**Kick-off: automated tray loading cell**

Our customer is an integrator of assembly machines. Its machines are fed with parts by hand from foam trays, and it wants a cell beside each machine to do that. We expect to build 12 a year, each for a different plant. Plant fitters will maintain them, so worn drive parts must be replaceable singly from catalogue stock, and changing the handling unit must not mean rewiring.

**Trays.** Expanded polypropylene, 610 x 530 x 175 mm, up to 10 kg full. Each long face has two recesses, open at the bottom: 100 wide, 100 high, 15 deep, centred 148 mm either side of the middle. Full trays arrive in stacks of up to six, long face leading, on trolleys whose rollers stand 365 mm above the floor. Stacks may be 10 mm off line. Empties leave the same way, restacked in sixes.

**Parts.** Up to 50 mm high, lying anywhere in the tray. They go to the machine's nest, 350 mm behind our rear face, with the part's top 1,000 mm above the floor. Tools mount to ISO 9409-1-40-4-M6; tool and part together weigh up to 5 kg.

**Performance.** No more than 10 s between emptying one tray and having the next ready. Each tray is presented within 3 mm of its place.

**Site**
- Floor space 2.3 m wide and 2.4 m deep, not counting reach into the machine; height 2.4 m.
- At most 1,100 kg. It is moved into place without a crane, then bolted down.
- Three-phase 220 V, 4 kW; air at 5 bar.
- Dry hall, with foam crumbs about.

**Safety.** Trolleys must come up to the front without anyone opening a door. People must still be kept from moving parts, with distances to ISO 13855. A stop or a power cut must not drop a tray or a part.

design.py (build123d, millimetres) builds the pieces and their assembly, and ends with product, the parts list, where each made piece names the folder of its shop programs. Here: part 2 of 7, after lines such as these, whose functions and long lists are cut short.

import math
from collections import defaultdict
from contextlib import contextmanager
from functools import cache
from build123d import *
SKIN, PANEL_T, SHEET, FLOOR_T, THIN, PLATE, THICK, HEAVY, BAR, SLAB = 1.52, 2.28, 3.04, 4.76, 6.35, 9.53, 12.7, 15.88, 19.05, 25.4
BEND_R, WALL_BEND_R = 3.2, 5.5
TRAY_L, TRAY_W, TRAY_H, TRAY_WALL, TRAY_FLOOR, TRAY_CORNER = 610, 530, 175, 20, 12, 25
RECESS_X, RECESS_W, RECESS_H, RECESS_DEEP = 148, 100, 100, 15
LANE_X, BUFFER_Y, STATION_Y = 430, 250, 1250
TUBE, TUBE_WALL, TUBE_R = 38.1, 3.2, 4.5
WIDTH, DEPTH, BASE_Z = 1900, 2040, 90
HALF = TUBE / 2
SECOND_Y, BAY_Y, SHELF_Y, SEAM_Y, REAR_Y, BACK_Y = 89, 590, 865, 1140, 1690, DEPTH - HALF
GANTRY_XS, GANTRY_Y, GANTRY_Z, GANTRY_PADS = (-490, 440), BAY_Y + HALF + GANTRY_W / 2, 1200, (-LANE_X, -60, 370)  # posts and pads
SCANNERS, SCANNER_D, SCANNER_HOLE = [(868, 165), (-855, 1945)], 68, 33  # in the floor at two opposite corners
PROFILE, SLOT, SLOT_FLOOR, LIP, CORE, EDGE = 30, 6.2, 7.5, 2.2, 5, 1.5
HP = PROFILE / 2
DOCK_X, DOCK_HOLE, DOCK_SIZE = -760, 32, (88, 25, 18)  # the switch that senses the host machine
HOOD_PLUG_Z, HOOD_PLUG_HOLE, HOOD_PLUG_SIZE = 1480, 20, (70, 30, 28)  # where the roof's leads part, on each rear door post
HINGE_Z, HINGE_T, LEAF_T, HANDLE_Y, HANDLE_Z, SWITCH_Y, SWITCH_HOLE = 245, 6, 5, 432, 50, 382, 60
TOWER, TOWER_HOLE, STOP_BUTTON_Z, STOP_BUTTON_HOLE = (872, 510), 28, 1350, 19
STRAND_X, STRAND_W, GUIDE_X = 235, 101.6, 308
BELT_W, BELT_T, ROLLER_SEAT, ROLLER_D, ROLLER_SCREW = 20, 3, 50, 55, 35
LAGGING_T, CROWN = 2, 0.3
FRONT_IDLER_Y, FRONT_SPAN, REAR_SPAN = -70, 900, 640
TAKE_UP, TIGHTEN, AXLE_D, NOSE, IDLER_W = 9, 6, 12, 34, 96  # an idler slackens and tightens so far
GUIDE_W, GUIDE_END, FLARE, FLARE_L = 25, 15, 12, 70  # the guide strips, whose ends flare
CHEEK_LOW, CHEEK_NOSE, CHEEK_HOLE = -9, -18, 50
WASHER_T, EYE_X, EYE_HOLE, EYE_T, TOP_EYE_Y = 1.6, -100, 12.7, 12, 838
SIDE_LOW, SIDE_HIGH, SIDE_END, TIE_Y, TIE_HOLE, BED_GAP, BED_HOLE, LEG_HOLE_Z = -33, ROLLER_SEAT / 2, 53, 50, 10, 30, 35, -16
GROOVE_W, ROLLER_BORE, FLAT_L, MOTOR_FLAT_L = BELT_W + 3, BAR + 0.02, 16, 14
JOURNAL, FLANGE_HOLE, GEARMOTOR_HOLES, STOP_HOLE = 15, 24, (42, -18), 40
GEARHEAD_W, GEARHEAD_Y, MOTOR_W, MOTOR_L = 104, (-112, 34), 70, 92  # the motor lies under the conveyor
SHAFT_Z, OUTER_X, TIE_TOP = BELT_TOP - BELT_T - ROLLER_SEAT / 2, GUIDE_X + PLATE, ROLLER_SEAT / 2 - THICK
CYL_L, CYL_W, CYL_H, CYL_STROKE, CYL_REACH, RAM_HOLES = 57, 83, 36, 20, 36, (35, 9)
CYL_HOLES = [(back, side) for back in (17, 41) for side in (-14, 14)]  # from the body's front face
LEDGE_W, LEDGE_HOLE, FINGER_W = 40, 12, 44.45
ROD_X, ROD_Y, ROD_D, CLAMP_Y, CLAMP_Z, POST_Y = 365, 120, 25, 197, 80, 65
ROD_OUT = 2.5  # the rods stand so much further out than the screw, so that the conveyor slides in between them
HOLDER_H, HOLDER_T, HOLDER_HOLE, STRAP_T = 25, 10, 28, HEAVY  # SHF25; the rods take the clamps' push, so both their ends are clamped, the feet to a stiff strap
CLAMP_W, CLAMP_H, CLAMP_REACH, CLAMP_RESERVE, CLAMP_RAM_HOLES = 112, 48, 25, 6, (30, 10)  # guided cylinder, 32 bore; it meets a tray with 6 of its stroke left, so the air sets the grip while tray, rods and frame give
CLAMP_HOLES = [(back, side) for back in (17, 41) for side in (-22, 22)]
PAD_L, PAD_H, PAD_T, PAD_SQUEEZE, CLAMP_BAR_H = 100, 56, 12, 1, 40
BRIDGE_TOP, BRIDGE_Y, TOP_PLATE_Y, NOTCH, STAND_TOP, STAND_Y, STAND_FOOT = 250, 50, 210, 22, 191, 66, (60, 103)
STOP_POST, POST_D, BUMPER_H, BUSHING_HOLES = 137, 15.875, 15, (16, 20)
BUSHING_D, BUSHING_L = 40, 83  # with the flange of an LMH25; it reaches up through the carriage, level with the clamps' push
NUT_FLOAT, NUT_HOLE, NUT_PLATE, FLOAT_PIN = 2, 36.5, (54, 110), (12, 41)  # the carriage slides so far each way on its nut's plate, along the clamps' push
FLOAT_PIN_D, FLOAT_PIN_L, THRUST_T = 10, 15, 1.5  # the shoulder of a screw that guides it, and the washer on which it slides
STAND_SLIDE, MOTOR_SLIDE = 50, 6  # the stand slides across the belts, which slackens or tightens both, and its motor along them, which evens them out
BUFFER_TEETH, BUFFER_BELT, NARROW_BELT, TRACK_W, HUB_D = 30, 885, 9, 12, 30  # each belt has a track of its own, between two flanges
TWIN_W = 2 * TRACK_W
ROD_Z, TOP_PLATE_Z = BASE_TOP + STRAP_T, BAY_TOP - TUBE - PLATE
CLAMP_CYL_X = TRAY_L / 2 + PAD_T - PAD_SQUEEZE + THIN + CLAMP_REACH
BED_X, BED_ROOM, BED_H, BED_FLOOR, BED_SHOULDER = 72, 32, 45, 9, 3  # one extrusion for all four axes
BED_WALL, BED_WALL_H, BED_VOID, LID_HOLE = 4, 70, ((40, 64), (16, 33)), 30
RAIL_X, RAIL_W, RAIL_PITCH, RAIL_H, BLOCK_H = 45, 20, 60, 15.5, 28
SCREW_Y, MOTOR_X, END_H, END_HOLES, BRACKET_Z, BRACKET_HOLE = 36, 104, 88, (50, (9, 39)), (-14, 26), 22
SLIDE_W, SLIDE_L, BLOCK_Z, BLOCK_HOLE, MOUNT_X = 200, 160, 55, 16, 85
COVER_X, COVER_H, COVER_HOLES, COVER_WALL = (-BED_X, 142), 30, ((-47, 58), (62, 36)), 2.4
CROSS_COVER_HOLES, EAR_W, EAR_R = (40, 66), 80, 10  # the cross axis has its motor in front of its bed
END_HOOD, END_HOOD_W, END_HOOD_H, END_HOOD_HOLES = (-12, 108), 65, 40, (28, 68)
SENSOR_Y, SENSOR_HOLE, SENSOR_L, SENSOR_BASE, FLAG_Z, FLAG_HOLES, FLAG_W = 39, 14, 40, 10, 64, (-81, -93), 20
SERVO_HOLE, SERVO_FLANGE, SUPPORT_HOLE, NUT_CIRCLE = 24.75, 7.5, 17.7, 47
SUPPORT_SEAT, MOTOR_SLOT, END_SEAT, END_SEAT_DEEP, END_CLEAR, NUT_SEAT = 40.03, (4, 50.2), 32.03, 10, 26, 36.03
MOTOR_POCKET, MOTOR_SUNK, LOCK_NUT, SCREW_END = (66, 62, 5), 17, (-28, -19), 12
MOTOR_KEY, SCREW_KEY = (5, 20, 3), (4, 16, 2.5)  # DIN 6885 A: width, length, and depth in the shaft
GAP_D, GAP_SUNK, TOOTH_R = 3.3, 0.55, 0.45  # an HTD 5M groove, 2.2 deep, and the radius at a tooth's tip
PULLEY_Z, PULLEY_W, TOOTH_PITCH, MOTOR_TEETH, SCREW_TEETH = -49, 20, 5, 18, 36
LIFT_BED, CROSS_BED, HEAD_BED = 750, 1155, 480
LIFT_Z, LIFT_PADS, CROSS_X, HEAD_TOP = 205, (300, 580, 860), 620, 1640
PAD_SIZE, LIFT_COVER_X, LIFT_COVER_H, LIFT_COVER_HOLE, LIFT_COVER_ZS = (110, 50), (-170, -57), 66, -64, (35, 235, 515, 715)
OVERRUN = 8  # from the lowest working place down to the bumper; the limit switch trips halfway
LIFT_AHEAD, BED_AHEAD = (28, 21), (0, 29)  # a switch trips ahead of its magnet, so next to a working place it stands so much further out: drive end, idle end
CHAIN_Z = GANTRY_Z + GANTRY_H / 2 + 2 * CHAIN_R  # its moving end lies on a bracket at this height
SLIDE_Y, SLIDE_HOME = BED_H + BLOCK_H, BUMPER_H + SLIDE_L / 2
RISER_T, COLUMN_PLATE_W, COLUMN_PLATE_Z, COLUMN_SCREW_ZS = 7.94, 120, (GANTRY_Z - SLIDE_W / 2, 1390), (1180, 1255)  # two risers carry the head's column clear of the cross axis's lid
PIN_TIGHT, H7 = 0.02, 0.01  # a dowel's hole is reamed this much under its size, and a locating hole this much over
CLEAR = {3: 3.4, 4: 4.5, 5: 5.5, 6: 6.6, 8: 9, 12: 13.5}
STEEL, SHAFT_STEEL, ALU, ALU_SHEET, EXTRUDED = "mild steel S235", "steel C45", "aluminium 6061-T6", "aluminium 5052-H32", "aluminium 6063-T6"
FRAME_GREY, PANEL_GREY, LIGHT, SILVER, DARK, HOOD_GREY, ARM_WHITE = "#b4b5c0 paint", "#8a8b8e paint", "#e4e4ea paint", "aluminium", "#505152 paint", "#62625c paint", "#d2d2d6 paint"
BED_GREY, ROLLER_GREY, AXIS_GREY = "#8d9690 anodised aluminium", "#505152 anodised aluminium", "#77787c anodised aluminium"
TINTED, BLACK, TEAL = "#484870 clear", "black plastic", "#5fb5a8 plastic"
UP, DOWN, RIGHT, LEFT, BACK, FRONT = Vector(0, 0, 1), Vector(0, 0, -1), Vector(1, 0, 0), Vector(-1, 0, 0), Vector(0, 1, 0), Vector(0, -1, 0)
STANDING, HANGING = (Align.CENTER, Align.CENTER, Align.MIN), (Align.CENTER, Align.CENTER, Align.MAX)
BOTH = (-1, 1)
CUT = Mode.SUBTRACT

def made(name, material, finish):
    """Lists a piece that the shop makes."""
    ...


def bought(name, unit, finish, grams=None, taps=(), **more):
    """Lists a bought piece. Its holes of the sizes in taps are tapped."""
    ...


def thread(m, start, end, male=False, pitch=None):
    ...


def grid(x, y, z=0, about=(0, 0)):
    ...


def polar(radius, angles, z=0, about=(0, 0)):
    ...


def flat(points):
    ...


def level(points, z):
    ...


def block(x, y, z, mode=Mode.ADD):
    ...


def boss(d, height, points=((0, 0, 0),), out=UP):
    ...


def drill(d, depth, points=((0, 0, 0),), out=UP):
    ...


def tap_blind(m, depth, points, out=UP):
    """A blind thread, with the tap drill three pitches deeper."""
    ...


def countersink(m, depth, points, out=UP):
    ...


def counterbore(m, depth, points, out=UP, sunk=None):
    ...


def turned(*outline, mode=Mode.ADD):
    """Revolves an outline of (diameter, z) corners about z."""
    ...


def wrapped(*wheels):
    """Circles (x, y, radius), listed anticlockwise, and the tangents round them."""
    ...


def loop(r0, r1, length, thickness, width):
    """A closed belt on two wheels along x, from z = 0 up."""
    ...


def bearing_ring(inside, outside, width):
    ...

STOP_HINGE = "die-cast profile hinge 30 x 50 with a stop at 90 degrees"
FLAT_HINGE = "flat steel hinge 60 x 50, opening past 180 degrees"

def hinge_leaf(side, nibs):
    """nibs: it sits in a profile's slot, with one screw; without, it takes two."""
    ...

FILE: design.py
@bought("Stop hinge post leaf", STOP_HINGE, DARK, 60)
def make_stop_hinge_post_leaf():  # the door's stile meets its two lugs, which keep it off the stop button
    with BuildPart() as leaf:
        add(hinge_leaf(-1, True))
        for s in BOTH:
            block((-HINGE_T, 12), (-12, 0), (s * 25.3, s * 35))
            block((-HINGE_T, LEAF_T - HINGE_T), (-30, -7), (s * 25, s * 35))
            block((0, 12), (0, HINGE_T), (s * 25.3, s * 35))
    return leaf.part


@bought("Stop hinge door leaf", STOP_HINGE, DARK, 50)
def make_stop_hinge_door_leaf():
    return hinge_leaf(1, True)


@bought("Flat hinge post leaf", FLAT_HINGE, "zinc steel", 70)
def make_flat_hinge_post_leaf():
    return hinge_leaf(-1, False)


@bought("Flat hinge door leaf", FLAT_HINGE, "zinc steel", 65)
def make_flat_hinge_door_leaf():
    return hinge_leaf(1, False)


@bought("Door handle", "bow handle 100, M5", BLACK, 45, taps=[5])
def make_door_handle():
    with BuildPart() as handle:
        with BuildSketch(Plane.XZ.offset(-8)) as side:
            with Locations((19, 0)):
                Rectangle(38, 2 * HANDLE_Z + 16)
            fillet(side.vertices().group_by(Axis.X)[-1], 12)
            with Locations((13, 0)):
                Rectangle(26, 2 * HANDLE_Z - 16, mode=CUT)
        extrude(amount=16)
        drill(5, 14, [(0, 0, s * HANDLE_Z) for s in BOTH], LEFT)
    return handle.part


GUARD_SWITCH = "magnetic guard-locking safety switch, 24 V, two channels, with its bracket"
SWITCH_X, SWITCH_Z, SWITCH_L, SWITCH_CAP = (-45, -5), (-85, -49), 210, 34  # from the roof rail's inner face and centre line


@bought("Guard switch", GUARD_SWITCH, DARK, 430)
def make_guard_switch():  # a long body between two round end caps, with a screwed cover and its lamp
    with BuildPart() as switch:
        (inner, outer), (low, high), end = SWITCH_X, SWITCH_Z, SWITCH_L / 2
        middle = (low + high) / 2
        block(SWITCH_X, (SWITCH_CAP - end, end - SWITCH_CAP), SWITCH_Z)
        chamfer(switch.edges().filter_by(Axis.Y).group_by(Axis.X)[0], 4)
        for s in BOTH:
            with BuildPart(mode=Mode.PRIVATE) as cap:
                with BuildSketch(Plane.YZ.offset(inner - 3)):
                    with Locations((s * (end - SWITCH_CAP / 2 - 4), middle)):
                        RectangleRounded(SWITCH_CAP + 8, high - low + 6, 16)
                extrude(amount=outer - inner + 1)
                fillet(cap.edges().group_by(Axis.X)[0], 5)
            add(cap.part)
        block((inner - 1.5, inner), (-55, 55), (middle - 11, middle + 11))
        boss(6, 1.5, [(inner - 1.5, y, middle + z) for y, z, _ in grid(48, 6)], LEFT)
        boss(8, 2.5, [(inner - 1.5, 0, middle)], LEFT)
    return switch.part


@bought("Switch bracket", GUARD_SWITCH, "zinc steel", 90)
def make_switch_bracket():  # x = 0 on the roof rail's inner face
    with BuildPart() as bracket:
        block((-12, 27), (-SWITCH_HOLE - 15, SWITCH_HOLE + 15), (-HP - 4, -HP))
        for s in BOTH:
            block((-12, -8), (s * 15, s * 50), (SWITCH_Z[1], -HP))
            block((-38, -8), (s * 15, s * 50), (SWITCH_Z[1], SWITCH_Z[1] + 4))
        countersink(5, 4, grid(0, SWITCH_HOLE, -HP - 4, (HP, 0)), DOWN)
    return bracket.part


@bought("Switch armature", "coded armature plate of the guard switch", "zinc steel", 90)
def make_switch_armature():  # it hangs from a door's top rail
    with BuildPart() as plate:
        block((-5, 0), (-24, 24), (-44, 12))
        for s in BOTH:
            block((0, 2), (s * 12, s * 24), (-3, 3))
        countersink(5, 5, [(-5, 0, 0)], LEFT)
    return plate.part


@bought("Dock switch", "coded non-contact safety switch, 24 V, two channels, with an actuator for the host machine", BLACK, 70)
def make_dock_switch():  # it opens when the host machine is moved away from the rear opening
    with BuildPart() as switch:
        Box(*DOCK_SIZE, align=STANDING)
        counterbore(5, DOCK_SIZE[2], grid(DOCK_HOLE, 0, DOCK_SIZE[2]), sunk=DOCK_SIZE[2] - 5)
    return switch.part


@bought("Hood plug", "24-pole plug and socket 24 V with screw lock, on a foot for 30 mm profile", BLACK, 90)
def make_hood_plug():  # both halves as one; the upper one comes off with the roof
    with BuildPart() as pair:
        Box(*HOOD_PLUG_SIZE, align=STANDING)
        counterbore(5, HOOD_PLUG_SIZE[2], grid(HOOD_PLUG_HOLE, 0, HOOD_PLUG_SIZE[2]), sunk=HOOD_PLUG_SIZE[2] - 5)
    return pair.part


SCANNER_FLANGE, SCANNER_TOP, SCANNER_DROP = 5, 32, 62


@bought("Safety scanner", "safety laser scanner type 3, 275 degrees, 5 m protective field, 50 mm resolution, 0.1 s, 24 V, two channels", LIGHT, 480)
def make_safety_scanner():  # its flange lies on the floor sheet at z = 0, and its head looks out under the frame, 55 above the ground
    with BuildPart() as scanner:
        with BuildSketch():
            RectangleRounded(2 * SCANNER_HOLE + 14, 2 * SCANNER_HOLE + 14, 7)
        extrude(amount=SCANNER_FLANGE)
        turned((0, -SCANNER_DROP), (SCANNER_D, -SCANNER_DROP), (SCANNER_D, -48), (SCANNER_D - 2, -48), (SCANNER_D - 14, -22), (SCANNER_D, -22), (SCANNER_D, SCANNER_TOP), (0, SCANNER_TOP))
        drill(CLEAR[4], SCANNER_FLANGE, grid(SCANNER_HOLE, SCANNER_HOLE, SCANNER_FLANGE))
    return scanner.part


TOWER_LIGHT = "LED signal tower 60, three tiers, 24 V 4 W, on pole and foot"
LAMP_Z, LAMP_H = 235, 42


@bought("Tower body", TOWER_LIGHT, "#c8c8c8 paint", 520, taps=[5])
def make_tower_body():
    with BuildPart() as tower:
        cap = LAMP_Z + 3 * LAMP_H
        block((-38, 38), (-38, 38), (0, 14))
        turned((0, 14), (40, 14), (34, 26), (20, 26), (20, 135), (58, 135), (58, LAMP_Z), (20, LAMP_Z), (20, cap), (58, cap), (56, cap + 10), (46, cap + 10), (46, cap + 12), (0, cap + 12))
        boss(62, 14, [(0, 0, 135)])  # the ring at the base of its head, above the pole
        boss(12, 2, [(0, 0, cap + 12)])  # the screw that holds the tiers
        drill(5, 12, grid(TOWER_HOLE, TOWER_HOLE), DOWN)
    return tower.part


@bought("Green lamp", TOWER_LIGHT, "#10d020 plastic", 60)
@bought("Amber lamp", TOWER_LIGHT, "#f4e010 plastic", 60)
@bought("Red lamp", TOWER_LIGHT, "#f01010 plastic", 60)
def make_lamp():
    return bearing_ring(20, 60, LAMP_H)


STOP_UNIT, STOP_BOX, STOP_SLEEVE = "emergency stop button in a slim housing for 30 mm profile, with a cable sleeve, two NC contacts, 24 V", 16, 27


@bought("Stop button body", STOP_UNIT, "#f4e010 plastic", 50)
def make_stop_button_body():
    with BuildPart() as body:
        with BuildSketch():
            RectangleRounded(PROFILE, 2 * STOP_BUTTON_HOLE + 13, 12)
        extrude(amount=STOP_BOX)
        counterbore(5, STOP_BOX, grid(0, STOP_BUTTON_HOLE, STOP_BOX), sunk=STOP_BOX - 5)
        turned((0, STOP_BOX), (16.1, STOP_BOX), (16.1, STOP_BOX - 3), (20.1, STOP_BOX - 3), (20.1, STOP_BOX - 6), (0, STOP_BOX - 6), mode=CUT)
        turned((5.2, 0), (5.2, -STOP_SLEEVE), (6.3, -STOP_SLEEVE), (6.3, 0))  # a moulded sleeve lines the lead's hole in the post
    return body.part


@bought("Stop button head", STOP_UNIT, "#d02010 plastic", 10)
def make_stop_button_head():
    with BuildPart() as head:
        turned((0, -6), (20, -6), (20, -3), (16, -3), (16, 4), (26, 4), (26, 10), (18, 14), (0, 14))
    return head.part


# ---------------------------------------------------------------- trays and conveyors


@bought("Tray", "EPP tray 610 x 530 x 175", "#8c8c8c plastic", 650, material="foam", prop=True)
def make_tray():
    with BuildPart() as tray:
        with BuildSketch() as plan:
            Rectangle(TRAY_L, TRAY_W)
            fillet(plan.vertices(), TRAY_CORNER)
        extrude(amount=TRAY_H)
        fillet(tray.edges().group_by(Axis.Z)[0], 3)
        with BuildSketch(Plane.XY.offset(TRAY_FLOOR)):
            RectangleRounded(TRAY_L - 2 * TRAY_WALL, TRAY_W - 2 * TRAY_WALL, 8)
        extrude(amount=TRAY_H, mode=CUT)
        with BuildPart(mode=Mode.PRIVATE) as recess:  # with an eased mouth
            block((-RECESS_W / 2, RECESS_W / 2), (0, RECESS_DEEP), (0, RECESS_H))
            for depth, ease in ((0, 6), (4, 0)):
                with BuildSketch(Plane.XZ.offset(-depth)):
                    Rectangle(RECESS_W + 2 * ease, 2 * (RECESS_H + ease))
            loft()
        for turn in (0, 180):
            for s in BOTH:
                add(Rot(0, 0, turn) * Pos(s * RECESS_X, -TRAY_W / 2) * recess.part, mode=CUT)
    return tray.part


REAR_IDLER_Y = STATION_Y - REAR_SPAN / 2
FRONT_LEGS, REAR_LEGS = [y - FRONT_IDLER_Y for y in (SECOND_Y, BAY_Y)], [REAR_SPAN / 2 + s * MOUNT_X for s in BOTH]
BALL_SEAT, SHOULDER_X = JOURNAL + 0.012, OUTER_X - 0.5  # m5 in the bearings
TIE_Z, GEARMOTOR_X, GEARHEAD_X, DRIVE_END, SHAFT_FLAT = TIE_TOP - BAR / 2, 17, 47, 56, BAR / 2 - 1


def tie_places(span):
    return TIE_Y + TAKE_UP, span - TIE_Y


def guide_screws(span):
    first = GUIDE_END + FLARE_L + 15
    return [first + (span - 2 * first) * k / 3 for k in range(4)]


def bed_length(span):
    return span - TAKE_UP - 2 * BED_GAP


def cheek_screws(span):
    """From the middle of the belt's bed."""
    return [k * (bed_length(span) / 2 - CHEEK_HOLE) for k in (-1, 0, 1)]


def idler_slot():
    """In a plate of the conveyor: the idler's axle slides in it, and a screw from the plate's nose draws the belt tight."""
    with BuildSketch(mode=Mode.PRIVATE) as slot:
        with Locations(((TAKE_UP - TIGHTEN) / 2, 0)):
            SlotCenterToCenter(TAKE_UP + TIGHTEN, AXLE_D + 0.3)
    extrude(slot.sketch, PLATE, mode=CUT)
    drill(CLEAR[5], NOSE, [(-NOSE, 0, PLATE / 2)], LEFT)


def conveyor_side(span, legs):
    """Flat: x along the conveyor, y up."""
    with BuildPart() as side:
        with BuildSketch():
            with Locations(((span + SIDE_END - NOSE) / 2, (SIDE_LOW + SIDE_HIGH) / 2)):
                RectangleRounded(span + SIDE_END + NOSE, SIDE_HIGH - SIDE_LOW, 16)
        extrude(amount=PLATE)
        idler_slot()
        drill(22, PLATE, [(span, 0, PLATE)])
        drill(6, PLATE, grid(FLANGE_HOLE, 0, PLATE, (span, 0)) + grid(GEARMOTOR_HOLES[0], 0, PLATE, (span, GEARMOTOR_HOLES[1])))
        drill(CLEAR[6], PLATE, [(y + s * TIE_HOLE, TIE_Z, PLATE) for y in tie_places(span) for s in BOTH] + [(y, LEG_HOLE_Z, PLATE) for y in legs])
        tap_blind(4, 11, [(y, SIDE_HIGH, PLATE / 2) for y in guide_screws(span)], BACK)
    return side.part


@made("Front conveyor side", ALU, SILVER)
def make_front_conveyor_side():
    return conveyor_side(FRONT_SPAN, FRONT_LEGS)


@made("Rear conveyor side", ALU, SILVER)
def make_rear_conveyor_side():
    return conveyor_side(REAR_SPAN, REAR_LEGS)


def strand_cheek(span):
    """The inner side of a strand. It straddles the ties, and carries the inner end of the idler's axle."""
    with BuildPart() as cheek:
        with BuildSketch() as outline:
            end = span - BED_GAP
            Polygon((-NOSE, CHEEK_NOSE), (20, CHEEK_NOSE), (30, CHEEK_LOW), (end, CHEEK_LOW), (end, SIDE_HIGH), (-NOSE, SIDE_HIGH), align=None)
            fillet(outline.vertices().group_by(Axis.X)[0], 12)
            with Locations(*[(y, TIE_TOP + 0.3) for y in tie_places(span)]):
                Rectangle(TUBE + 3, TUBE, align=(Align.CENTER, Align.MAX), mode=CUT)
        extrude(amount=PLATE)
        idler_slot()
        drill(CLEAR[5], PLATE, [(sum(tie_places(span)) / 2 + y, TIE_TOP + THICK / 2, PLATE) for y in cheek_screws(span)])
    return cheek.part


@made("Front strand cheek", ALU, ROLLER_GREY)
def make_front_strand_cheek():
    return strand_cheek(FRONT_SPAN)


@made("Rear strand cheek", ALU, ROLLER_GREY)
def make_rear_strand_cheek():
    return strand_cheek(REAR_SPAN)


def guide_strip(span):
    """It lies on a side plate and guides the trays at x = 0. Its flared ends bring in a stack that is up to 15 aside."""
    with BuildPart() as strip:
        with BuildSketch() as outline:
            end = span / 2 - GUIDE_END
            Polygon((0, FLARE_L - end), (FLARE, -end), (GUIDE_W, -end), (GUIDE_W, end), (FLARE, end), (0, end - FLARE_L), align=None)
            fillet([v for v in outline.vertices() if v.X > 1], 4)
        extrude(amount=HEAVY)
        drill(CLEAR[4], HEAVY, [(PLATE / 2, y - span / 2, HEAVY) for y in guide_screws(span)])
    return strip.part


@made("Front guide strip", "acetal (POM)", "white plastic")
def make_front_guide_strip():
    return guide_strip(FRONT_SPAN)


@made("Rear guide strip", "acetal (POM)", "white plastic")
def make_rear_guide_strip():
    return guide_strip(REAR_SPAN)


@made("Conveyor tie", ALU, SILVER)
def make_conveyor_tie():
    with BuildPart() as tie:
        Box(2 * GUIDE_X, TUBE, BAR)
        for s in BOTH:
            tap_blind(6, 14, grid(0, TIE_HOLE, 0, (s * GUIDE_X, 0)), RIGHT * s)
        drill(6, BAR, grid(STRAND_X - BED_HOLE, 0, BAR / 2) + grid(STOP_HOLE, 0, BAR / 2, (0, -8)))
        tap_blind(3, 6, grid(EYE_HOLE, 0, 0, (EYE_X, HALF)), BACK)
    return tie.part


def belt_bed(span):
    with BuildPart() as bed:
        Box(STRAND_W, bed_length(span), THICK, align=STANDING)
        tap_blind(5, 12, [(-STRAND_W / 2, y, THICK / 2) for y in cheek_screws(span)], LEFT)
        countersink(6, THICK, grid(0, (span - TAKE_UP) / 2 - TIE_Y, THICK, (-BED_HOLE, 0)))
    return bed.part


@made("Front belt bed", ALU, BED_GREY)
def make_front_belt_bed():
    return belt_bed(FRONT_SPAN)


@made("Rear belt bed", ALU, BED_GREY)
def make_rear_belt_bed():
    return belt_bed(REAR_SPAN)


@made("Drive shaft", SHAFT_STEEL, "blackened steel")
def make_drive_shaft():  # along z; the rollers' set screws and the gearmotor's bear on flats toward +y
    with BuildPart() as shaft:
        low, high = -OUTER_X - 16, OUTER_X + DRIVE_END
        turned((0, low), (BALL_SEAT - 1, low), (BALL_SEAT, low + 0.5), (BALL_SEAT, -SHOULDER_X), (BAR - 1, -SHOULDER_X), (BAR, 0.5 - SHOULDER_X),
               (BAR, SHOULDER_X - 0.5), (BAR - 1, SHOULDER_X), (BALL_SEAT, SHOULDER_X), (BALL_SEAT, high - 0.5), (BALL_SEAT - 1, high), (0, high))
        for s in BOTH:
            block((-10, 10), (SHAFT_FLAT, 12), (s * (STRAND_X + ROLLER_SCREW) - FLAT_L / 2, s * (STRAND_X + ROLLER_SCREW) + FLAT_L / 2), CUT)
        block((-10, 10), (JOURNAL / 2 - 1, 12), (high - MOTOR_FLAT_L, high), CUT)
    return shaft.part


IDLER = "crowned belt idler 50 x 96 with two sealed ball bearings, on a fixed axle 12 with M5 cross threads"
AXLE_ENDS = (-STRAND_W / 2, GUIDE_X - STRAND_X)  # the faces of cheek and side plate, from the middle of a strand
AXLE_SCREWS = (AXLE_ENDS[0] - PLATE / 2, AXLE_ENDS[1] + PLATE / 2)

@bought("Idler axle", IDLER, "blackened steel", 260, threads=[thread(5, (-AXLE_D / 2, 0, z), (AXLE_D / 2, 0, z)) for z in AXLE_SCREWS])
def make_idler_axle():
    with BuildPart() as axle:
        (inner, outer), race = AXLE_ENDS, IDLER_W / 2 - 8
        turned((0, inner - PLATE), (AXLE_D - 1, inner - PLATE), (AXLE_D, inner - PLATE + 0.5), (AXLE_D, inner), (17, inner), (17, -race), (24, -race), (24, race), (17, race),
               (17, outer), (AXLE_D, outer), (AXLE_D, outer + PLATE - 0.5), (AXLE_D - 1, outer + PLATE), (0, outer + PLATE))
        drill(5, AXLE_D, [(AXLE_D / 2, 0, z) for z in AXLE_SCREWS], RIGHT)
    return axle.part


@bought("Idler roller", IDLER, ROLLER_GREY, 430)
def make_idler_roller():
    with BuildPart() as roller:
        end, groove, race = IDLER_W / 2, GROOVE_W / 2, IDLER_W / 2 - 7.95
        half = [(24.1, race), (17.1, race), (17.1, end), (ROLLER_D - 2, end), (ROLLER_D, end - 1), (ROLLER_D, groove), (ROLLER_SEAT - 2 * CROWN, groove), (ROLLER_SEAT, groove / 2)]
        turned(*half, *[(d, -z) for d, z in reversed(half)])
    return roller.part


@made("Conveyor roller", ALU, ROLLER_GREY)
def make_conveyor_roller():
    with BuildPart() as roller:
        end, groove, floor = STRAND_W / 2, GROOVE_W / 2, ROLLER_SEAT - 2 * LAGGING_T
        turned((ROLLER_BORE, -end), (ROLLER_D - 2, -end), (ROLLER_D, 1 - end), (ROLLER_D, -groove), (floor, -groove), (floor, groove), (ROLLER_D, groove), (ROLLER_D, end - 1), (ROLLER_D - 2, end), (ROLLER_BORE, end))
        drill(6, ROLLER_D / 2, [(0, ROLLER_D / 2, ROLLER_SCREW)], BACK)
    return roller.part


@bought("Roller lagging", "crowned nitrile lagging strip 23 x 2, bonded round a 46 drum", "black rubber", 9, material="rubber")
def make_roller_lagging():  # it grips the belt and keeps it in the middle
    with BuildPart() as lagging:
        edge, floor = GROOVE_W / 2, ROLLER_SEAT - 2 * LAGGING_T
        turned((floor, -edge), (ROLLER_SEAT - 2 * CROWN, -edge), (ROLLER_SEAT, -edge / 2), (ROLLER_SEAT, edge / 2), (ROLLER_SEAT - 2 * CROWN, edge), (floor, edge))
    return lagging.part


# Both belts run stretched by 0.9 %, which is 140 N in each span.
@bought("Front conveyor belt", "fabric-backed polyurethane flat belt 20 x 3 x 1940, spliced in place", "#a0125a rubber", 140, material="TPU")
def make_front_conveyor_belt():
    return loop(ROLLER_SEAT / 2, ROLLER_SEAT / 2, FRONT_SPAN, BELT_T, BELT_W)


@bought("Rear conveyor belt", "fabric-backed polyurethane flat belt 20 x 3 x 1424, spliced in place", "#a0125a rubber", 100, material="TPU")
def make_rear_conveyor_belt():
    return loop(ROLLER_SEAT / 2, ROLLER_SEAT / 2, REAR_SPAN, BELT_T, BELT_W)


FLANGE_BEARING = "flange bearing unit, sealed 6002 ball bearing, with slotted holes"
BEARING_ROOM = [(0, 0), (21.1, 0), (21.1, 4), (26.1, 4), (26.1, 10), (21.1, 10), (21.1, 14), (0, 14)]


@bought("Bearing flange", FLANGE_BEARING, "#55565c paint", 95)
def make_bearing_flange():
    with BuildPart() as housing:
        with BuildSketch():
            RectangleRounded(66, 44, 10)
            with Locations(*flat(grid(FLANGE_HOLE, 0))):
                SlotCenterToCenter(3, CLEAR[6], mode=CUT)
        extrude(amount=11)
        boss(34, 14)
        turned(*BEARING_ROOM, mode=CUT)
    return housing.part


@bought("Flange bearing ring", FLANGE_BEARING, "steel", 20)
def make_flange_bearing_ring():
    with BuildPart() as ring:
        turned((JOURNAL, 0), (21, 0), (21, 4.05), (26, 4.05), (26, 9.95), (21, 9.95), (21, 14), (JOURNAL, 14))
    return ring.part


GEARMOTOR = "brushless geared motor 24 V 60 W, 6.8 N m at 75 rpm, with Hall encoder and flat hollow-shaft gearhead"
GEARMOTOR_SCREWS, MOTOR_Y = flat(grid(GEARMOTOR_HOLES[0], 0, about=(0, GEARMOTOR_HOLES[1]))), GEARHEAD_Y[0] + MOTOR_W / 2


@bought("Gearmotor case", GEARMOTOR, PANEL_GREY, 2100)
def make_gearmotor_case():  # z out from the side plate, y up; the gearhead hangs down, and the square motor points in under the belt
    with BuildPart() as case:
        with BuildSketch(Plane.XY.offset(GEARMOTOR_X)):
            with Locations((0, sum(GEARHEAD_Y) / 2)):
                RectangleRounded(GEARHEAD_W, GEARHEAD_Y[1] - GEARHEAD_Y[0], 4)
        extrude(amount=GEARHEAD_X - GEARMOTOR_X)
        with BuildSketch(Plane.XY.offset(GEARMOTOR_X)):
            with Locations((0, MOTOR_Y)):
                RectangleRounded(MOTOR_W, MOTOR_W, 4)
        extrude(amount=-MOTOR_L)
        boss(14, GEARMOTOR_X, level(GEARMOTOR_SCREWS, 0))
        drill(CLEAR[6], GEARHEAD_X, level(GEARMOTOR_SCREWS, 0), DOWN)
        turned((0, GEARMOTOR_X), (28.1, GEARMOTOR_X), (28.1, 24), (36.1, 24), (36.1, 40), (28.1, 40), (28.1, GEARHEAD_X), (0, GEARHEAD_X), mode=CUT)
    return case.part


@bought("Gearmotor sleeve", GEARMOTOR, "steel", 200, threads=[thread(5, (0, 14, DRIVE_END - 4.5), (0, JOURNAL / 2, DRIVE_END - 4.5))])
def make_gearmotor_sleeve():
    with BuildPart() as sleeve:
        turned((JOURNAL + 0.04, GEARMOTOR_X), (28, GEARMOTOR_X), (28, 24.05), (36, 24.05), (36, 39.95), (28, 39.95), (28, DRIVE_END), (JOURNAL + 0.04, DRIVE_END))
        drill(5, 14, [(0, 14, DRIVE_END - 4.5)], BACK)
    return sleeve.part


@made("Stack stop", "acetal (POM)", BLACK)
def make_stack_stop():
    with BuildPart() as stop:
        Box(2 * STOP_HOLE + 30, 22, 40, align=STANDING)
        drill(CLEAR[6], 40, grid(STOP_HOLE, 0, 40))
    return stop.part


@bought("Wide washer", "wide washer 6.4 x 18 x 1.6, ISO 7093", "zinc steel", 3)
def make_wide_washer():  # it spreads a screw's load on plastic
    return bearing_ring(6.4, 18, WASHER_T)


@bought("Photo-eye", "diffuse photoelectric sensor, 24 V PNP", "#d8d020 plastic", 20)
def make_photo_eye():  # it looks along +y
    with BuildPart() as eye:
        block((-16, 16), (-3, 17), (0, EYE_T))
        drill(3.2, EYE_T, grid(EYE_HOLE, 0, EYE_T))
    return eye.part


# ---------------------------------------------------------------- drive parts that several axes share

SERVO = "AC servo motor 200 V 400 W, 1.27 N m, 3000 rpm, 60 flange, with 1.3 N m brake and absolute encoder"


@bought("Servo motor", SERVO, "#a8a9b8 paint", 1450)
def make_servo_motor():  # the shaft points up from its face at z = 0
    with BuildPart() as motor:
        with BuildSketch():
            RectangleRounded(60, 60, 4)
        extrude(amount=-SERVO_FLANGE)
        with BuildSketch():
            Rectangle(60, 60)
            with Locations(*flat(grid(SERVO_HOLE + 5, SERVO_HOLE + 5))):
                RectangleRounded(21, 21, 5.5, mode=CUT)  # room for the screws
        extrude(amount=-122)
        boss(54, 28, [(0, 0, -122)], DOWN)
        block((30, 42), (-11, 11), (-118, -88))  # plugs
        boss(50, 3)
        drill(CLEAR[5], SERVO_FLANGE, grid(SERVO_HOLE, SERVO_HOLE))
        turned((0, 3), (14.1, 3), (14.1, -20), (30.1, -20), (30.1, -80), (0, -80), mode=CUT)
    return motor.part


def parallel_key(key, d, z):
    """In its seat on a shaft along z, toward +x."""
    width, length, depth = key
    with BuildPart() as bar:
        with BuildSketch(Plane.YZ.offset(d / 2 - depth)):
            with Locations((0, z)):
                SlotOverall(length, width, rotation=90)
        extrude(amount=width)
    return bar.part


@bought("Motor key", "parallel key 5 x 5 x 20, DIN 6885 A", "steel", 4)
def make_motor_key():
    return parallel_key(MOTOR_KEY, 14, 19)


@bought("Screw key", "parallel key 4 x 4 x 16, DIN 6885 A", "steel", 2)
def make_screw_key():
    return parallel_key(SCREW_KEY, SCREW_END, PULLEY_Z + PULLEY_W / 2)


@bought("Servo shaft", SERVO, "steel", 350)
def make_servo_shaft():
    with BuildPart() as shaft:
        turned((0, 30), (13, 30), (14, 29.5), (14, -20.05), (30, -20.05), (30, -79.95), (0, -79.95))
        add(make_motor_key(), mode=CUT)
    return shaft.part


def tip_radius(teeth):
    return teeth * TOOTH_PITCH / math.tau - 0.57


def timing_pulley(teeth, bore, width, screw, key=None, tracks=1, hub=0, flat_at=None):
    """HTD 5M, flanged, with a keyway toward +x, and toward +y a set screw that ends below the grooves, or lies in the hub."""
    r = tip_radius(teeth)
    with BuildPart() as pulley:
        with BuildSketch():
            Circle(r)
            with PolarLocations(r - GAP_SUNK, teeth, 180 / teeth):
                Circle(GAP_D / 2, mode=CUT)
        extrude(amount=tracks * width)
        boss(2 * r + 5, 1, [(0, 0, k * width + z) for k in range(tracks) for z in (0, width - 1)])
        if hub:
            boss(HUB_D, hub, [(0, 0, width)])
        Hole(bore / 2 + H7)
        if key:
            block((0, bore / 2 + key[0] - key[2] + 0.3), (-key[0] / 2 - H7, key[0] / 2 + H7), (0, tracks * width + hub), CUT)
        if flat_at:
            block((-bore / 2, bore / 2), (flat_at + H7, bore / 2 + 1), (0, width))
        drill(screw, r, [(0, r, width + hub / 2 if hub else width / 2)], BACK)
    return pulley.part


def pulley_thread(teeth, bore, width, screw):
    return [thread(screw, (0, tip_radius(teeth) - 2, width / 2), (0, bore / 2, width / 2))]


HUB_SCREW_Z = 1.5 * TRACK_W


@bought("Motor pulley", "timing pulley HTD 5M, 18 teeth, bore 14 with keyway", SILVER, 25, threads=pulley_thread(MOTOR_TEETH, 14, PULLEY_W, 4))
def make_motor_pulley():
    return timing_pulley(MOTOR_TEETH, 14, PULLEY_W, 4, MOTOR_KEY)


@bought("Screw pulley", "timing pulley HTD 5M, 36 teeth, bore 12 with keyway", SILVER, 120, threads=pulley_thread(SCREW_TEETH, SCREW_END, PULLEY_W, 5))
def make_screw_pulley():
    return timing_pulley(SCREW_TEETH, SCREW_END, PULLEY_W, 5, SCREW_KEY)


@bought("Twin pulley", "timing pulley HTD 5M, 30 teeth, for two 9 belts, with middle flange, bore 14 with keyway", DARK, 96, threads=pulley_thread(BUFFER_TEETH, 14, TRACK_W, 5))
def make_twin_pulley():
    return timing_pulley(BUFFER_TEETH, 14, TRACK_W, 5, MOTOR_KEY, tracks=2)


@bought("Buffer pulley", "timing pulley HTD 5M, 30 teeth, for a 9 belt, with hub, bore 12 with keyway", SILVER, 68, threads=[thread(5, (0, HUB_D / 2, HUB_SCREW_Z), (0, SCREW_END / 2, HUB_SCREW_Z))])
def make_buffer_pulley():
    return timing_pulley(BUFFER_TEETH, SCREW_END, TRACK_W, 5, SCREW_KEY, hub=TRACK_W)


SUPPORT = "ball screw support unit FK15, paired angular-contact bearings, with lock nut"


@bought("Support housing", SUPPORT, "blackened steel", 330)
def make_support_housing():
    with BuildPart() as housing:
        with BuildSketch() as flange:
            Rectangle(52, 52)
            chamfer(flange.vertices(), 3)
        extrude(amount=15)
        boss(40, 17, out=DOWN)
        drill(CLEAR[5], 15, grid(SUPPORT_HOLE, SUPPORT_HOLE, 15))
        turned((0, -17), (24.1, -17), (24.1, -9), (30.1, -9), (30.1, 9), (24.1, 9), (24.1, 15), (0, 15), mode=CUT)
    return housing.part


LOCK_THREAD = thread(JOURNAL, *[(0, 0, z) for z in LOCK_NUT], pitch=1)


@bought("Support rings", SUPPORT, "steel", 90, threads=[LOCK_THREAD])
def make_support_rings():  # inner rings, collars and the square lock nut
    with BuildPart() as rings:
        block((-11, 11), (-11, 11), LOCK_NUT)
        turned((0, LOCK_NUT[1]), (24, LOCK_NUT[1]), (24, -8.95), (30, -8.95), (30, 8.95), (24, 8.95), (24, 19), (0, 19))
        Hole(JOURNAL / 2)
    return rings.part


BALL_SCREW = {lead: f"ball screw 20 x {lead} C7 with flanged nut and wiper seals, ends machined" for lead in (10, 20)}
SCREW_THREAD = [{**LOCK_THREAD, "male": True}]


def ball_screw(shoulder, journal, seat=JOURNAL - 0.02, tail=PULLEY_Z, groove=None):
    """From its pulley seat, through the FK15 support unit at z = 0 on a journal 47 long, to the far shoulder."""
    with BuildPart() as screw:
        turned((0, tail), (SCREW_END - 1, tail), (SCREW_END, tail + 0.5), (SCREW_END, LOCK_NUT[0]), (JOURNAL, LOCK_NUT[0]), (JOURNAL, 19), (20, 19), (20, shoulder),
               (seat, shoulder), (seat, shoulder + journal - 0.5), (14, shoulder + journal), (0, shoulder + journal))
        add(make_screw_key(), mode=CUT)
        if groove:
            turned((14.3, groove), (16, groove), (16, groove + 1.1), (14.3, groove + 1.1), mode=CUT)
    return screw.part


END_FLOAT = 0.5  # each way in the far bearing, so that bed and screw can grow apart


def axis_screw(bed):
    return ball_screw(bed - END_FLOAT, 13, groove=bed + 9 + END_FLOAT)


@bought("Lift ball screw", BALL_SCREW[10], "steel", 1750, threads=SCREW_THREAD)
def make_lift_ball_screw():
    return axis_screw(LIFT_BED)


@bought("Cross ball screw", BALL_SCREW[20], "steel", 2450, threads=SCREW_THREAD)
def make_cross_ball_screw():
    return axis_screw(CROSS_BED)


@bought("Head ball screw", BALL_SCREW[10], "steel", 1150, threads=SCREW_THREAD)
def make_head_ball_screw():
    return axis_screw(HEAD_BED)


@bought("Buffer ball screw", BALL_SCREW[10], "#66676c paint", 2150, threads=SCREW_THREAD)
def make_buffer_ball_screw():  # the support unit alone locates it, and its top journal slides in the flange bearing
    return ball_screw(TOP_PLATE_Z + PLATE - 3 - BRIDGE_TOP, 20, tail=PULLEY_Z + PULLEY_W - TWIN_W)


@bought("Circlip", "external circlip 15 x 1, DIN 471", "blackened steel", 1, material="spring steel", flexible=True)
def make_circlip():
    with BuildPart() as clip:
        with BuildSketch():
            Circle(9.2)
            with Locations((0, 8.6)):
                RectangleRounded(8, 4, 1.5)
            Circle(7.15, mode=CUT)
            with Locations((0, 9)):
                Rectangle(1, 6, mode=CUT)
                with GridLocations(4.4, 1, 2, 1):
                    Circle(0.85, mode=CUT)
        extrude(amount=1)
    return clip.part


NUT_ANGLES = (0, 45, 135, 180, 225, 315)


@bought("Ball nut", BALL_SCREW[10], "steel", 330)
@bought("Cross ball nut", BALL_SCREW[20], "steel", 330)
def make_ball_nut():  # DIN 69051 form B; its flange bears at z = 0
    with BuildPart() as nut:
        with BuildSketch():
            Circle(29)
            Rectangle(60, 44, mode=Mode.INTERSECT)
        extrude(amount=-10)
        boss(36, 45)
        Hole(10.03)
        drill(CLEAR[6], 10, polar(NUT_CIRCLE / 2, NUT_ANGLES))
    return nut.part


@bought("Bumper", "urethane bumper 12 x 15 with M6 stud", "black rubber", 6, threads=[thread(6, (0, 0, 0), (0, 0, -9), True)])
def make_bumper():
    with BuildPart() as bumper:
        turned((0, -9), (6, -9), (6, 0), (12, 0), (12, BUMPER_H - 2), (10, BUMPER_H), (0, BUMPER_H))
    return bumper.part


CYLINDER = "guided pneumatic cylinder, 20 bore x 20 stroke, 5 bar, with reed switches and lock valve"
CLAMP_CYLINDER = "guided pneumatic cylinder, 32 bore x 20 stroke, 5 bar, with reed switches and lock valve"


def cylinder_body(bore, width, height, rod, rod_y, holes):
    """It pushes along +x and stands on z = 0."""
    with BuildPart() as body:
        block((-CYL_L, 0), (-width / 2, width / 2), (0, height))
        drill(rod + 0.06, CYL_L, grid(0, rod_y, height / 2), RIGHT)
        drill(bore / 2 + 0.06, 12, [(0, 0, height / 2)], RIGHT)
        drill(bore, CYL_STROKE + 10, [(-12, 0, height / 2)], RIGHT)
        counterbore(5, height, [(-back, side, height) for back, side in holes])
    return body.part


def cylinder_ram(bore, width, height, rod, rod_y, holes, reach, reserve=0):
    """Drawn out, but for its reserve."""
    with BuildPart() as ram:
        block((reach - 8, reach), (1 - width / 2, width / 2 - 1), (3, height - 3))
        boss(rod, reach + 26, grid(0, rod_y, height / 2, (reach - 8, 0)), LEFT)
        boss(bore / 2, reach + 4 + reserve, [(reach - 8, 0, height / 2)], LEFT)
        boss(bore - 0.06, 10, [(-12 - reserve, 0, height / 2)], LEFT)
        drill(5, 8, [(reach, y, height / 2 + z) for y, z, _ in grid(*holes)], RIGHT)
    return ram.part


@bought("Cylinder body", CYLINDER, "#55565c paint", 380)
def make_cylinder_body():
    return cylinder_body(20, CYL_W, CYL_H, 12, 27, CYL_HOLES)


@bought("Cylinder ram", CYLINDER, "steel", 290, taps=[5])
def make_cylinder_ram():
    return cylinder_ram(20, CYL_W, CYL_H, 12, 27, RAM_HOLES, CYL_REACH)


@bought("Clamp cylinder body", CLAMP_CYLINDER, "#55565c paint", 750)
def make_clamp_cylinder_body():
    return cylinder_body(32, CLAMP_W, CLAMP_H, 16, 39, CLAMP_HOLES)


@bought("Clamp cylinder ram", CLAMP_CYLINDER, "blackened steel", 560, taps=[5])
def make_clamp_cylinder_ram():
    return cylinder_ram(32, CLAMP_W, CLAMP_H, 16, 39, CLAMP_RAM_HOLES, CLAMP_REACH, CLAMP_RESERVE)


@made("Tray ledge", ALU, SILVER)
def make_tray_ledge():  # a tray stands on its face at y = 0
    with BuildPart() as ledge:
        block((-LEDGE_W / 2, LEDGE_W / 2), (-THICK, 0), (0, HEAVY))
        drill(5, HEAVY, ledge_screws([0], 0), DOWN)
    return ledge.part


def ledge_screws(xs, drop):
    return [p for x in xs for p in grid(LEDGE_HOLE, 0, 0, (x, -drop - THICK / 2))]


def mirrored(*half):
    """An outline that is symmetric about x = 0."""
    return [*half, *[(-x, y) for x, y in reversed(half)]]


# ---------------------------------------------------------------- buffer lifts

ROD_L = TOP_PLATE_Z + PLATE + HOLDER_H - ROD_Z
RODS = flat(grid(0, ROD_Y, about=(ROD_OUT, 0)))
BUSHING_SCREWS = flat([p for rod in RODS for p in grid(*BUSHING_HOLES, about=rod)])
FLOAT_PINS = [(s * FLOAT_PIN[0], s * FLOAT_PIN[1]) for s in BOTH]  # on a diagonal, so that their slots take the nut's torque
BUFFER_NUT_SCREWS = flat(polar(NUT_CIRCLE / 2, [a + 90 for a in NUT_ANGLES]))


@bought("Guide rod", "hardened ground shaft 25 h6 x 1043, ends chamfered", "chrome", 4020)
def make_guide_rod():
    with BuildPart() as rod:
        turned((0, 0), (ROD_D - 2, 0), (ROD_D, 1), (ROD_D, ROD_L - 1), (ROD_D - 2, ROD_L), (0, ROD_L))
    return rod.part


@bought("Rod holder", "flange shaft support SHF25 with clamp screw", DARK, 90)
def make_rod_holder():
    with BuildPart() as holder:
        with BuildSketch():
            RectangleRounded(42, 70, 10)
        extrude(amount=HOLDER_T)
        boss(40, HOLDER_H)
        Hole(ROD_D / 2)
        block((0, 22), (-0.75, 0.75), (0, HOLDER_H), CUT)
        drill(CLEAR[6], HOLDER_T, grid(0, HOLDER_HOLE, HOLDER_T))
    return holder.part


@bought("Ball bushing", "flanged linear ball bushing 25 x 40 x 83, medium length, sealed", "steel", 430)
def make_ball_bushing():
    with BuildPart() as bushing:
        with BuildSketch():
            Circle(31)
            Rectangle(46, 64, mode=Mode.INTERSECT)
        extrude(amount=8)
        boss(BUSHING_D, BUSHING_L)
        Hole(ROD_D / 2 + 0.02)
        drill(CLEAR[5], 8, grid(*BUSHING_HOLES, 8))
    return bushing.part


@made("Buffer carriage", ALU, FRAME_GREY)
def make_buffer_carriage():  # its slots and the thrust washers' seats are masked from the paint
    with BuildPart() as plate:
        with BuildSketch():
            with Locations((6.5, 0)):
                RectangleRounded(71, 2 * CLAMP_Y + CLAMP_W + 4, 6)
            SlotCenterToCenter(2 * NUT_FLOAT, NUT_HOLE, mode=CUT)
            with Locations(*FLOAT_PINS):
                SlotCenterToCenter(2 * NUT_FLOAT, FLOAT_PIN_D + 0.4, mode=CUT)
        extrude(amount=-THICK)
        drill(BUSHING_D + 0.5, THICK, level(RODS, 0))
        drill(5, THICK, level(BUSHING_SCREWS, 0))
        drill(5, THICK, [(CLAMP_CYL_X + back - ROD_X, s * CLAMP_Y + side, 0) for s in BOTH for back, side in CLAMP_HOLES])
    return plate.part


@made("Nut plate", ALU, ROLLER_GREY)
def make_nut_plate():  # the ball nut is screwed under it and the carriage floats on it, so the clamps' push stays off the screw
    with BuildPart() as plate:
        with BuildSketch():
            RectangleRounded(*NUT_PLATE, 6)
        extrude(amount=THICK)
        drill(NUT_HOLE, THICK, [(0, 0, THICK)])
        drill(6, THICK, level(BUFFER_NUT_SCREWS, THICK))
        drill(8, THICK, level(FLOAT_PINS, THICK))
    return plate.part


@bought("Thrust washer", "PTFE-lined steel thrust washer 14 x 26 x 1.5, ISO 6525", "steel", 4)
def make_thrust_washer():  # its lining lies on the nut plate
    return bearing_ring(14, 26, THRUST_T)


@bought("Shoulder screw, thread lock", "socket shoulder screw 10 x 15, thread M8 x 13", "blackened steel", 24, threads=[thread(8, (0, 0, 0), (0, 0, -13), True)])
def make_shoulder_screw():  # its shoulder seats at z = 0, and its head stays 0.8 clear of the carriage
    with BuildPart() as screw:
        turned((0, -13), (7, -13), (8, -12.5), (8, 0), (FLOAT_PIN_D, 0), (FLOAT_PIN_D, FLOAT_PIN_L), (16, FLOAT_PIN_L), (16, FLOAT_PIN_L + 7), (0, FLOAT_PIN_L + 7))
        with BuildSketch(Plane.XY.offset(FLOAT_PIN_L + 7)):
            RegularPolygon(2.5, 6, major_radius=False)
        extrude(amount=-4, mode=CUT)
    return screw.part


CLAMP_XS = (-CLAMP_Y, CLAMP_Y)
CLAMP_SCREWS = [p for x in CLAMP_XS for p in grid(*CLAMP_RAM_HOLES, THIN, (x, 0))]


@made("Clamp bar", ALU, "#30325c paint")
def make_clamp_bar():  # it ties two rams together, and backs their pads
    with BuildPart() as bar:
        with BuildSketch():
            RectangleRounded(2 * CLAMP_Y + PAD_L - 12, CLAMP_BAR_H, 6)
        extrude(amount=THIN)
        countersink(5, THIN, CLAMP_SCREWS)
    return bar.part


# The pads grip any tray of a stack by its flat sides, next to its front and rear walls, and nothing reaches between two trays.
# Four press with 400 N each, or 0.07 MPa; at a friction of 0.5 they hold 800 N, and three full trays weigh 295.
@bought("Clamp pad", "ribbed urethane grip pad 100 x 56 x 12, 40 Shore A", "#f0a810 rubber", 75, material="rubber")
def make_clamp_pad():
    with BuildPart() as pad:
        with BuildSketch():
            RectangleRounded(PAD_L, PAD_H, 8)
        extrude(amount=PAD_T)
    return pad.part


@made("Stop post", ALU, SILVER)
def make_stop_post():
    with BuildPart() as post:
        boss(POST_D, STOP_POST)
        tap_blind(6, 12, [(0, 0, 0)], DOWN)
        tap_blind(6, 12, [(0, 0, STOP_POST)])
    return post.part


def bent_strip(corners, thickness, radius, width):
    """A strip bent along corners (its middle line in the x-y plane), from z = 0 up."""
    with BuildPart() as strip:
        with BuildSketch():
            with BuildLine():
                FilletPolyline(*corners, radius=radius + thickness / 2)
            trace(line_width=thickness)
        extrude(amount=width)
    return strip.part


BUFFER_SPAN = (BUFFER_BELT - BUFFER_TEETH * TOOTH_PITCH) / 2
BUFFER_SLANT = math.degrees(math.acos(ROD_X / BUFFER_SPAN))
STAND_BACK = BUFFER_SPAN * math.sin(math.radians(BUFFER_SLANT))  # the motor stands behind the line of its screws, because a welded frame can't hold fixed belt centres
STAND_H, STAND_W = STAND_TOP - BASE_Z, 180
STAND_LINE = mirrored((-STAND_FOOT[1] - STAND_SLIDE / 2 - 13, SHEET / 2), (6 - STAND_Y, SHEET / 2), (6 - STAND_Y, STAND_H - SHEET / 2))


@made("Motor stand", STEEL, LIGHT)
def make_motor_stand():
    with BuildPart() as stand:
        add(bent_strip(STAND_LINE, SHEET, BEND_R, STAND_W))
        with BuildSketch(Plane((0, STAND_H, STAND_W / 2), x_dir=UP, z_dir=BACK)):
            SlotCenterToCenter(MOTOR_SLIDE, 50.5)
            with Locations(*flat(grid(SERVO_HOLE, SERVO_HOLE))):
                SlotCenterToCenter(MOTOR_SLIDE, CLEAR[5])
        extrude(amount=-SHEET, mode=CUT)
        with BuildSketch(Plane.XZ):
            with Locations(*flat(grid(*STAND_FOOT[::-1], about=(0, STAND_W / 2)))):
                SlotCenterToCenter(STAND_SLIDE, CLEAR[6])
        extrude(amount=-SHEET, mode=CUT)
    return stand.part


@bought("Buffer belt", f"steel-corded polyurethane timing belt HTD 5M, {BUFFER_BELT} x {NARROW_BELT}", "#5fb5a8 rubber", 35)
def make_buffer_belt():  # it goes on together with the screw's pulley
    return loop(tip_radius(BUFFER_TEETH), tip_radius(BUFFER_TEETH), BUFFER_SPAN, 2, NARROW_BELT)


# ---------------------------------------------------------------- ball screw axes, forks and transfer head

BED_SIDE = [(BED_X, 0), (BED_X, BED_WALL_H), (BED_X - BED_WALL, BED_WALL_H), (BED_X - BED_WALL, BED_H)]
BED_OUTLINE = [*BED_SIDE, (RAIL_X - RAIL_W / 2, BED_H), (RAIL_X - RAIL_W / 2, BED_H + BED_SHOULDER), (BED_ROOM, BED_H + BED_SHOULDER), (BED_ROOM, BED_FLOOR),
               (-BED_ROOM, BED_FLOOR), (-BED_ROOM, BED_H), *[(-x, y) for x, y in reversed(BED_SIDE)]]  # the master rail bears on the shoulder; the other is set parallel by the carriage
BED_VOIDS = [[(s * BED_VOID[0][i], BED_VOID[1][j]) for i, j in ((0, 0), (1, 0), (1, 1), (0, 1))[::s]] for s in BOTH]
END_SCREWS = [(s * END_HOLES[0], y) for s in BOTH for y in END_HOLES[1]]
BUMPER_Y, SUNK = SLIDE_Y + THICK / 2, 6.5
CHAIN_HOLE = 24  # above the bracket's face
LIFT_MOUNTS, CROSS_MOUNTS, HEAD_MOUNTS = [z - LIFT_Z for z in LIFT_PADS], [CROSS_X - x for x in GANTRY_PADS], [HEAD_TOP - z for z in (*COLUMN_SCREW_ZS, CHAIN_Z + CHAIN_HOLE)]


def rail_holes(length):
    count = (length - 40) // RAIL_PITCH + 1
    return [length / 2 + RAIL_PITCH * (k - (count - 1) / 2) for k in range(count)]


def sensor_places(length, magnet, ahead):
    """Limit, home and limit switch along a bed. magnet: where it sits along the carriage."""
    reach = length / 2 - SLIDE_HOME - OVERRUN / 2
    return [length / 2 + magnet + z for z in (-reach - ahead[0], 0, reach + ahead[1])]


def axis_bed(length, mounts, m, sensors=True):
    """An extruded trough with two hollow benches for the rails."""
    with BuildPart() as bed:
        with BuildSketch():
            Polygon(*BED_OUTLINE, align=None)
            for void in BED_VOIDS:
                Polygon(*void, align=None, mode=CUT)
        extrude(amount=length)
        drill(5, BED_H - BED_VOID[1][1], [(s * RAIL_X, BED_H, z) for s in BOTH for z in rail_holes(length)], BACK)
        drill(m, BED_VOID[1][0], [(s * RAIL_X, 0, z) for s in BOTH for z in mounts], FRONT)
        tap_blind(6, 14, [(x, y, 0) for x, y in END_SCREWS], DOWN)
        tap_blind(6, 12, [(x, y, length) for x, y in END_SCREWS])
        if sensors:
            tap_blind(3, 8, [(-BED_X, SENSOR_Y, z + s * SENSOR_HOLE) for z in sensor_places(length, -FLAG_Z, BED_AHEAD) for s in BOTH], LEFT)
    return bed.part


def lid_screws(length, y):
    return [(s * LID_HOLE, y, z) for s in BOTH for z in (-SLAB / 2, length + THICK / 2)]


def axis_lid(length):
    """It spans from end plate to end plate over the carriage, whose load reaches round it on both sides."""
    with BuildPart() as lid:
        with BuildSketch(Plane.XZ):
            with Locations((0, (length + THICK - SLAB) / 2)):
                RectangleRounded(2 * BED_X - 8, length + THICK + SLAB, 3)
        extrude(amount=-PANEL_T)
        drill(CLEAR[4], PANEL_T, lid_screws(length, PANEL_T), BACK)
    return lid.part


@made("Lift bed", EXTRUDED, AXIS_GREY)
def make_lift_bed():
    with BuildPart() as bed:
        add(axis_bed(LIFT_BED, LIFT_MOUNTS, 8, sensors=False))
        tap_blind(4, 9, [(LIFT_COVER_HOLE, 0, z) for z in LIFT_COVER_ZS], FRONT)
    return bed.part


LIFT_COVER_LINE = [(LIFT_COVER_X[1], -SHEET / 2), (LIFT_COVER_X[0] + SHEET / 2, -SHEET / 2), (LIFT_COVER_X[0] + SHEET / 2, LIFT_COVER_H)]
LIFT_SENSORS = [((LIFT_COVER_X[0], SENSOR_Y, z), LEFT) if k == 0 else ((LIFT_COVER_X[0] + 25, -SHEET, z), FRONT) for k, z in enumerate(sensor_places(LIFT_BED, FLAG_Z, LIFT_AHEAD))]
FLAG_X, MAGNET_Y = LIFT_COVER_X[0] + 21, 24
FLAG_LINE = [(FLAG_HOLES[0] + 7, SLIDE_Y - SHEET / 2), (FLAG_X + SHEET / 2, SLIDE_Y - SHEET / 2), (FLAG_X + SHEET / 2, MAGNET_Y - 10)]


@made("Lift cover", ALU_SHEET, DARK)
def make_lift_cover():  # an angle beside the bed; the switches on its two faces sense the carriage's magnet through it
    with BuildPart() as cover:
        add(bent_strip(LIFT_COVER_LINE, SHEET, BEND_R, LIFT_BED + THICK))
        drill(CLEAR[4], SHEET, [(LIFT_COVER_HOLE, 0, z) for z in LIFT_COVER_ZS], BACK)
        for place, out in LIFT_SENSORS:
            drill(3, SHEET, [Vector(place) + UP * s * SENSOR_HOLE for s in BOTH], out)
    return cover.part

@made("Magnet arm", ALU_SHEET, DARK)
def make_magnet_arm():  # it holds a lift's magnet in the corner of the cover
    with BuildPart() as arm:
        add(bent_strip(FLAG_LINE, SHEET, BEND_R, FLAG_W))
        drill(CLEAR[4], SHEET, [(x, SLIDE_Y, FLAG_W / 2) for x in FLAG_HOLES], BACK)
        drill(4, SHEET, [(FLAG_X, MAGNET_Y, FLAG_W / 2)], LEFT)
    return arm.part


END_HOOD_Y = BED_VOID[1][0] / 2


@made("Cross bed", EXTRUDED, AXIS_GREY)
def make_cross_bed():
    with BuildPart() as bed:
        add(axis_bed(CROSS_BED, CROSS_MOUNTS, 8))
        tap_blind(4, 9, [(BED_X, END_HOOD_Y, z) for z in END_HOOD_HOLES], RIGHT)
    return bed.part


@made("Head bed", EXTRUDED, AXIS_GREY)
def make_head_bed():
    return axis_bed(HEAD_BED, HEAD_MOUNTS, 6)


@made("Lift lid", ALU_SHEET, AXIS_GREY)
def make_lift_lid():
    return axis_lid(LIFT_BED)


@made("Cross lid", ALU_SHEET, AXIS_GREY)
def make_cross_lid():
    return axis_lid(CROSS_BED)


@made("Head lid", ALU_SHEET, AXIS_GREY)
def make_head_lid():
    return axis_lid(HEAD_BED)


GUIDE = "linear guide, profile rail size 20 with sealed ball blocks"


def guide_rail(length):
    with BuildPart() as rail:
        block((-RAIL_W / 2, RAIL_W / 2), (0, RAIL_H), (5, length - 5))
        for s in BOTH:
            block((s * 8.5, s * 11), (8.5, 12.5), (0, length), CUT)
        counterbore(5, RAIL_H, [(0, RAIL_H, z) for z in rail_holes(length)], BACK, 8.5)
    return rail.part


@bought("Lift rail", GUIDE, "steel", 1500)
def make_lift_rail():
    return guide_rail(LIFT_BED)


@bought("Cross guide rail", GUIDE, "steel", 2200)
def make_cross_guide_rail():
    return guide_rail(CROSS_BED)


@bought("Head rail", GUIDE, "steel", 980)
def make_head_rail():
    return guide_rail(HEAD_BED)


@bought("Guide block", GUIDE, "steel", 150, taps=[5])
def make_guide_block():
    with BuildPart() as runner:
        block((-21, 21), (6, BLOCK_H), (-24, 24))
        block((-10.03, 10.03), (0, RAIL_H + 0.03), (-24, 24), CUT)
        for s in BOTH:
            block((s * 8.53, s * 11), (8.53, 12.47), (-24, 24))
        drill(5, 7, grid(BLOCK_HOLE, 0, 0, (0, BLOCK_H)), BACK)
    return runner.part


CROSS_FOLD, EAR_END = -90, SCREW_Y - COVER_X[1]
CROSS_END_CORNERS = [(BED_X - 4, 4, 4), (BED_X - 4, END_H - 4, 4), (4 - BED_X, END_H - 4, 4), (4 - BED_X, 4, 4), *[(s * (EAR_W / 2 - EAR_R), EAR_END + EAR_R, EAR_R) for s in BOTH]]
CROSS_COVER_SCREWS = [(0, SCREW_Y - reach) for reach in CROSS_COVER_HOLES]


def motor_place(fold):
    """On a drive end plate. fold: the way from the screw to the motor."""
    return Pos(0, SCREW_Y) * Rot(0, 0, fold) * Pos(MOTOR_X, 0)


def drive_end(outline, fold, cover_screws):
    with BuildPart() as plate:
        extrude(outline, -SLAB)
        drill(SUPPORT_SEAT, SLAB, [(0, SCREW_Y, 0)])
        with BuildSketch(Plane(motor_place(fold))):
            RectangleRounded(*MOTOR_POCKET)
        extrude(amount=-MOTOR_SUNK, mode=CUT)
        with BuildSketch(Plane(motor_place(fold))):  # the motor slides, to tighten the belt
            SlotCenterToCenter(*MOTOR_SLOT)
            with Locations(*flat(grid(SERVO_HOLE, SERVO_HOLE))):
                SlotCenterToCenter(MOTOR_SLOT[0], CLEAR[5])
        extrude(amount=-SLAB, mode=CUT)
        tap_blind(5, 12, grid(SUPPORT_HOLE, SUPPORT_HOLE, 0, (0, SCREW_Y)))
        tap_blind(6, 12, [(0, BUMPER_Y, 0)])
        tap_blind(4, 12, level(cover_screws, -SLAB), DOWN)
        tap_blind(4, 9, grid(LID_HOLE, 0, -SLAB / 2, (0, END_H)), BACK)
        counterbore(6, SLAB, level(END_SCREWS, -SLAB), DOWN)
    return plate.part


@made("Drive end plate", ALU, SILVER)
def make_drive_end_plate():
    with BuildSketch() as outline:
        with Locations((sum(COVER_X) / 2, END_H / 2)):
            RectangleRounded(COVER_X[1] - COVER_X[0], END_H, 4)
    return drive_end(outline.sketch, 0, COVER_HOLES)


@made("Cross end plate", ALU, ROLLER_GREY)
def make_cross_end_plate():
    return drive_end(wrapped(*CROSS_END_CORNERS), CROSS_FOLD, CROSS_COVER_SCREWS)


@made("Idle end plate", ALU, SILVER)
def make_idle_end_plate():
    with BuildPart() as plate:
        with BuildSketch():
            with Locations((0, END_H / 2)):
                RectangleRounded(2 * BED_X, END_H, 4)
        extrude(amount=THICK)
        drill(END_SEAT, END_SEAT_DEEP, [(0, SCREW_Y, 0)], DOWN)  # bearing 6002
        drill(END_CLEAR, THICK, [(0, SCREW_Y, THICK)])
        drill(6, THICK, [(0, BUMPER_Y, THICK)])
        tap_blind(4, 9, grid(LID_HOLE, 0, THICK / 2, (0, END_H)), BACK)
        counterbore(6, THICK, [(x, y, THICK) for x, y in END_SCREWS])
    return plate.part


@bought("End bearing outer ring", "BEARING 6002", "steel")
def make_end_bearing_outer_ring():
    return bearing_ring(20.5, 32, 9)


@bought("End bearing inner ring", "BEARING 6002", "steel")
def make_end_bearing_inner_ring():
    return bearing_ring(JOURNAL, 20.4, 9)
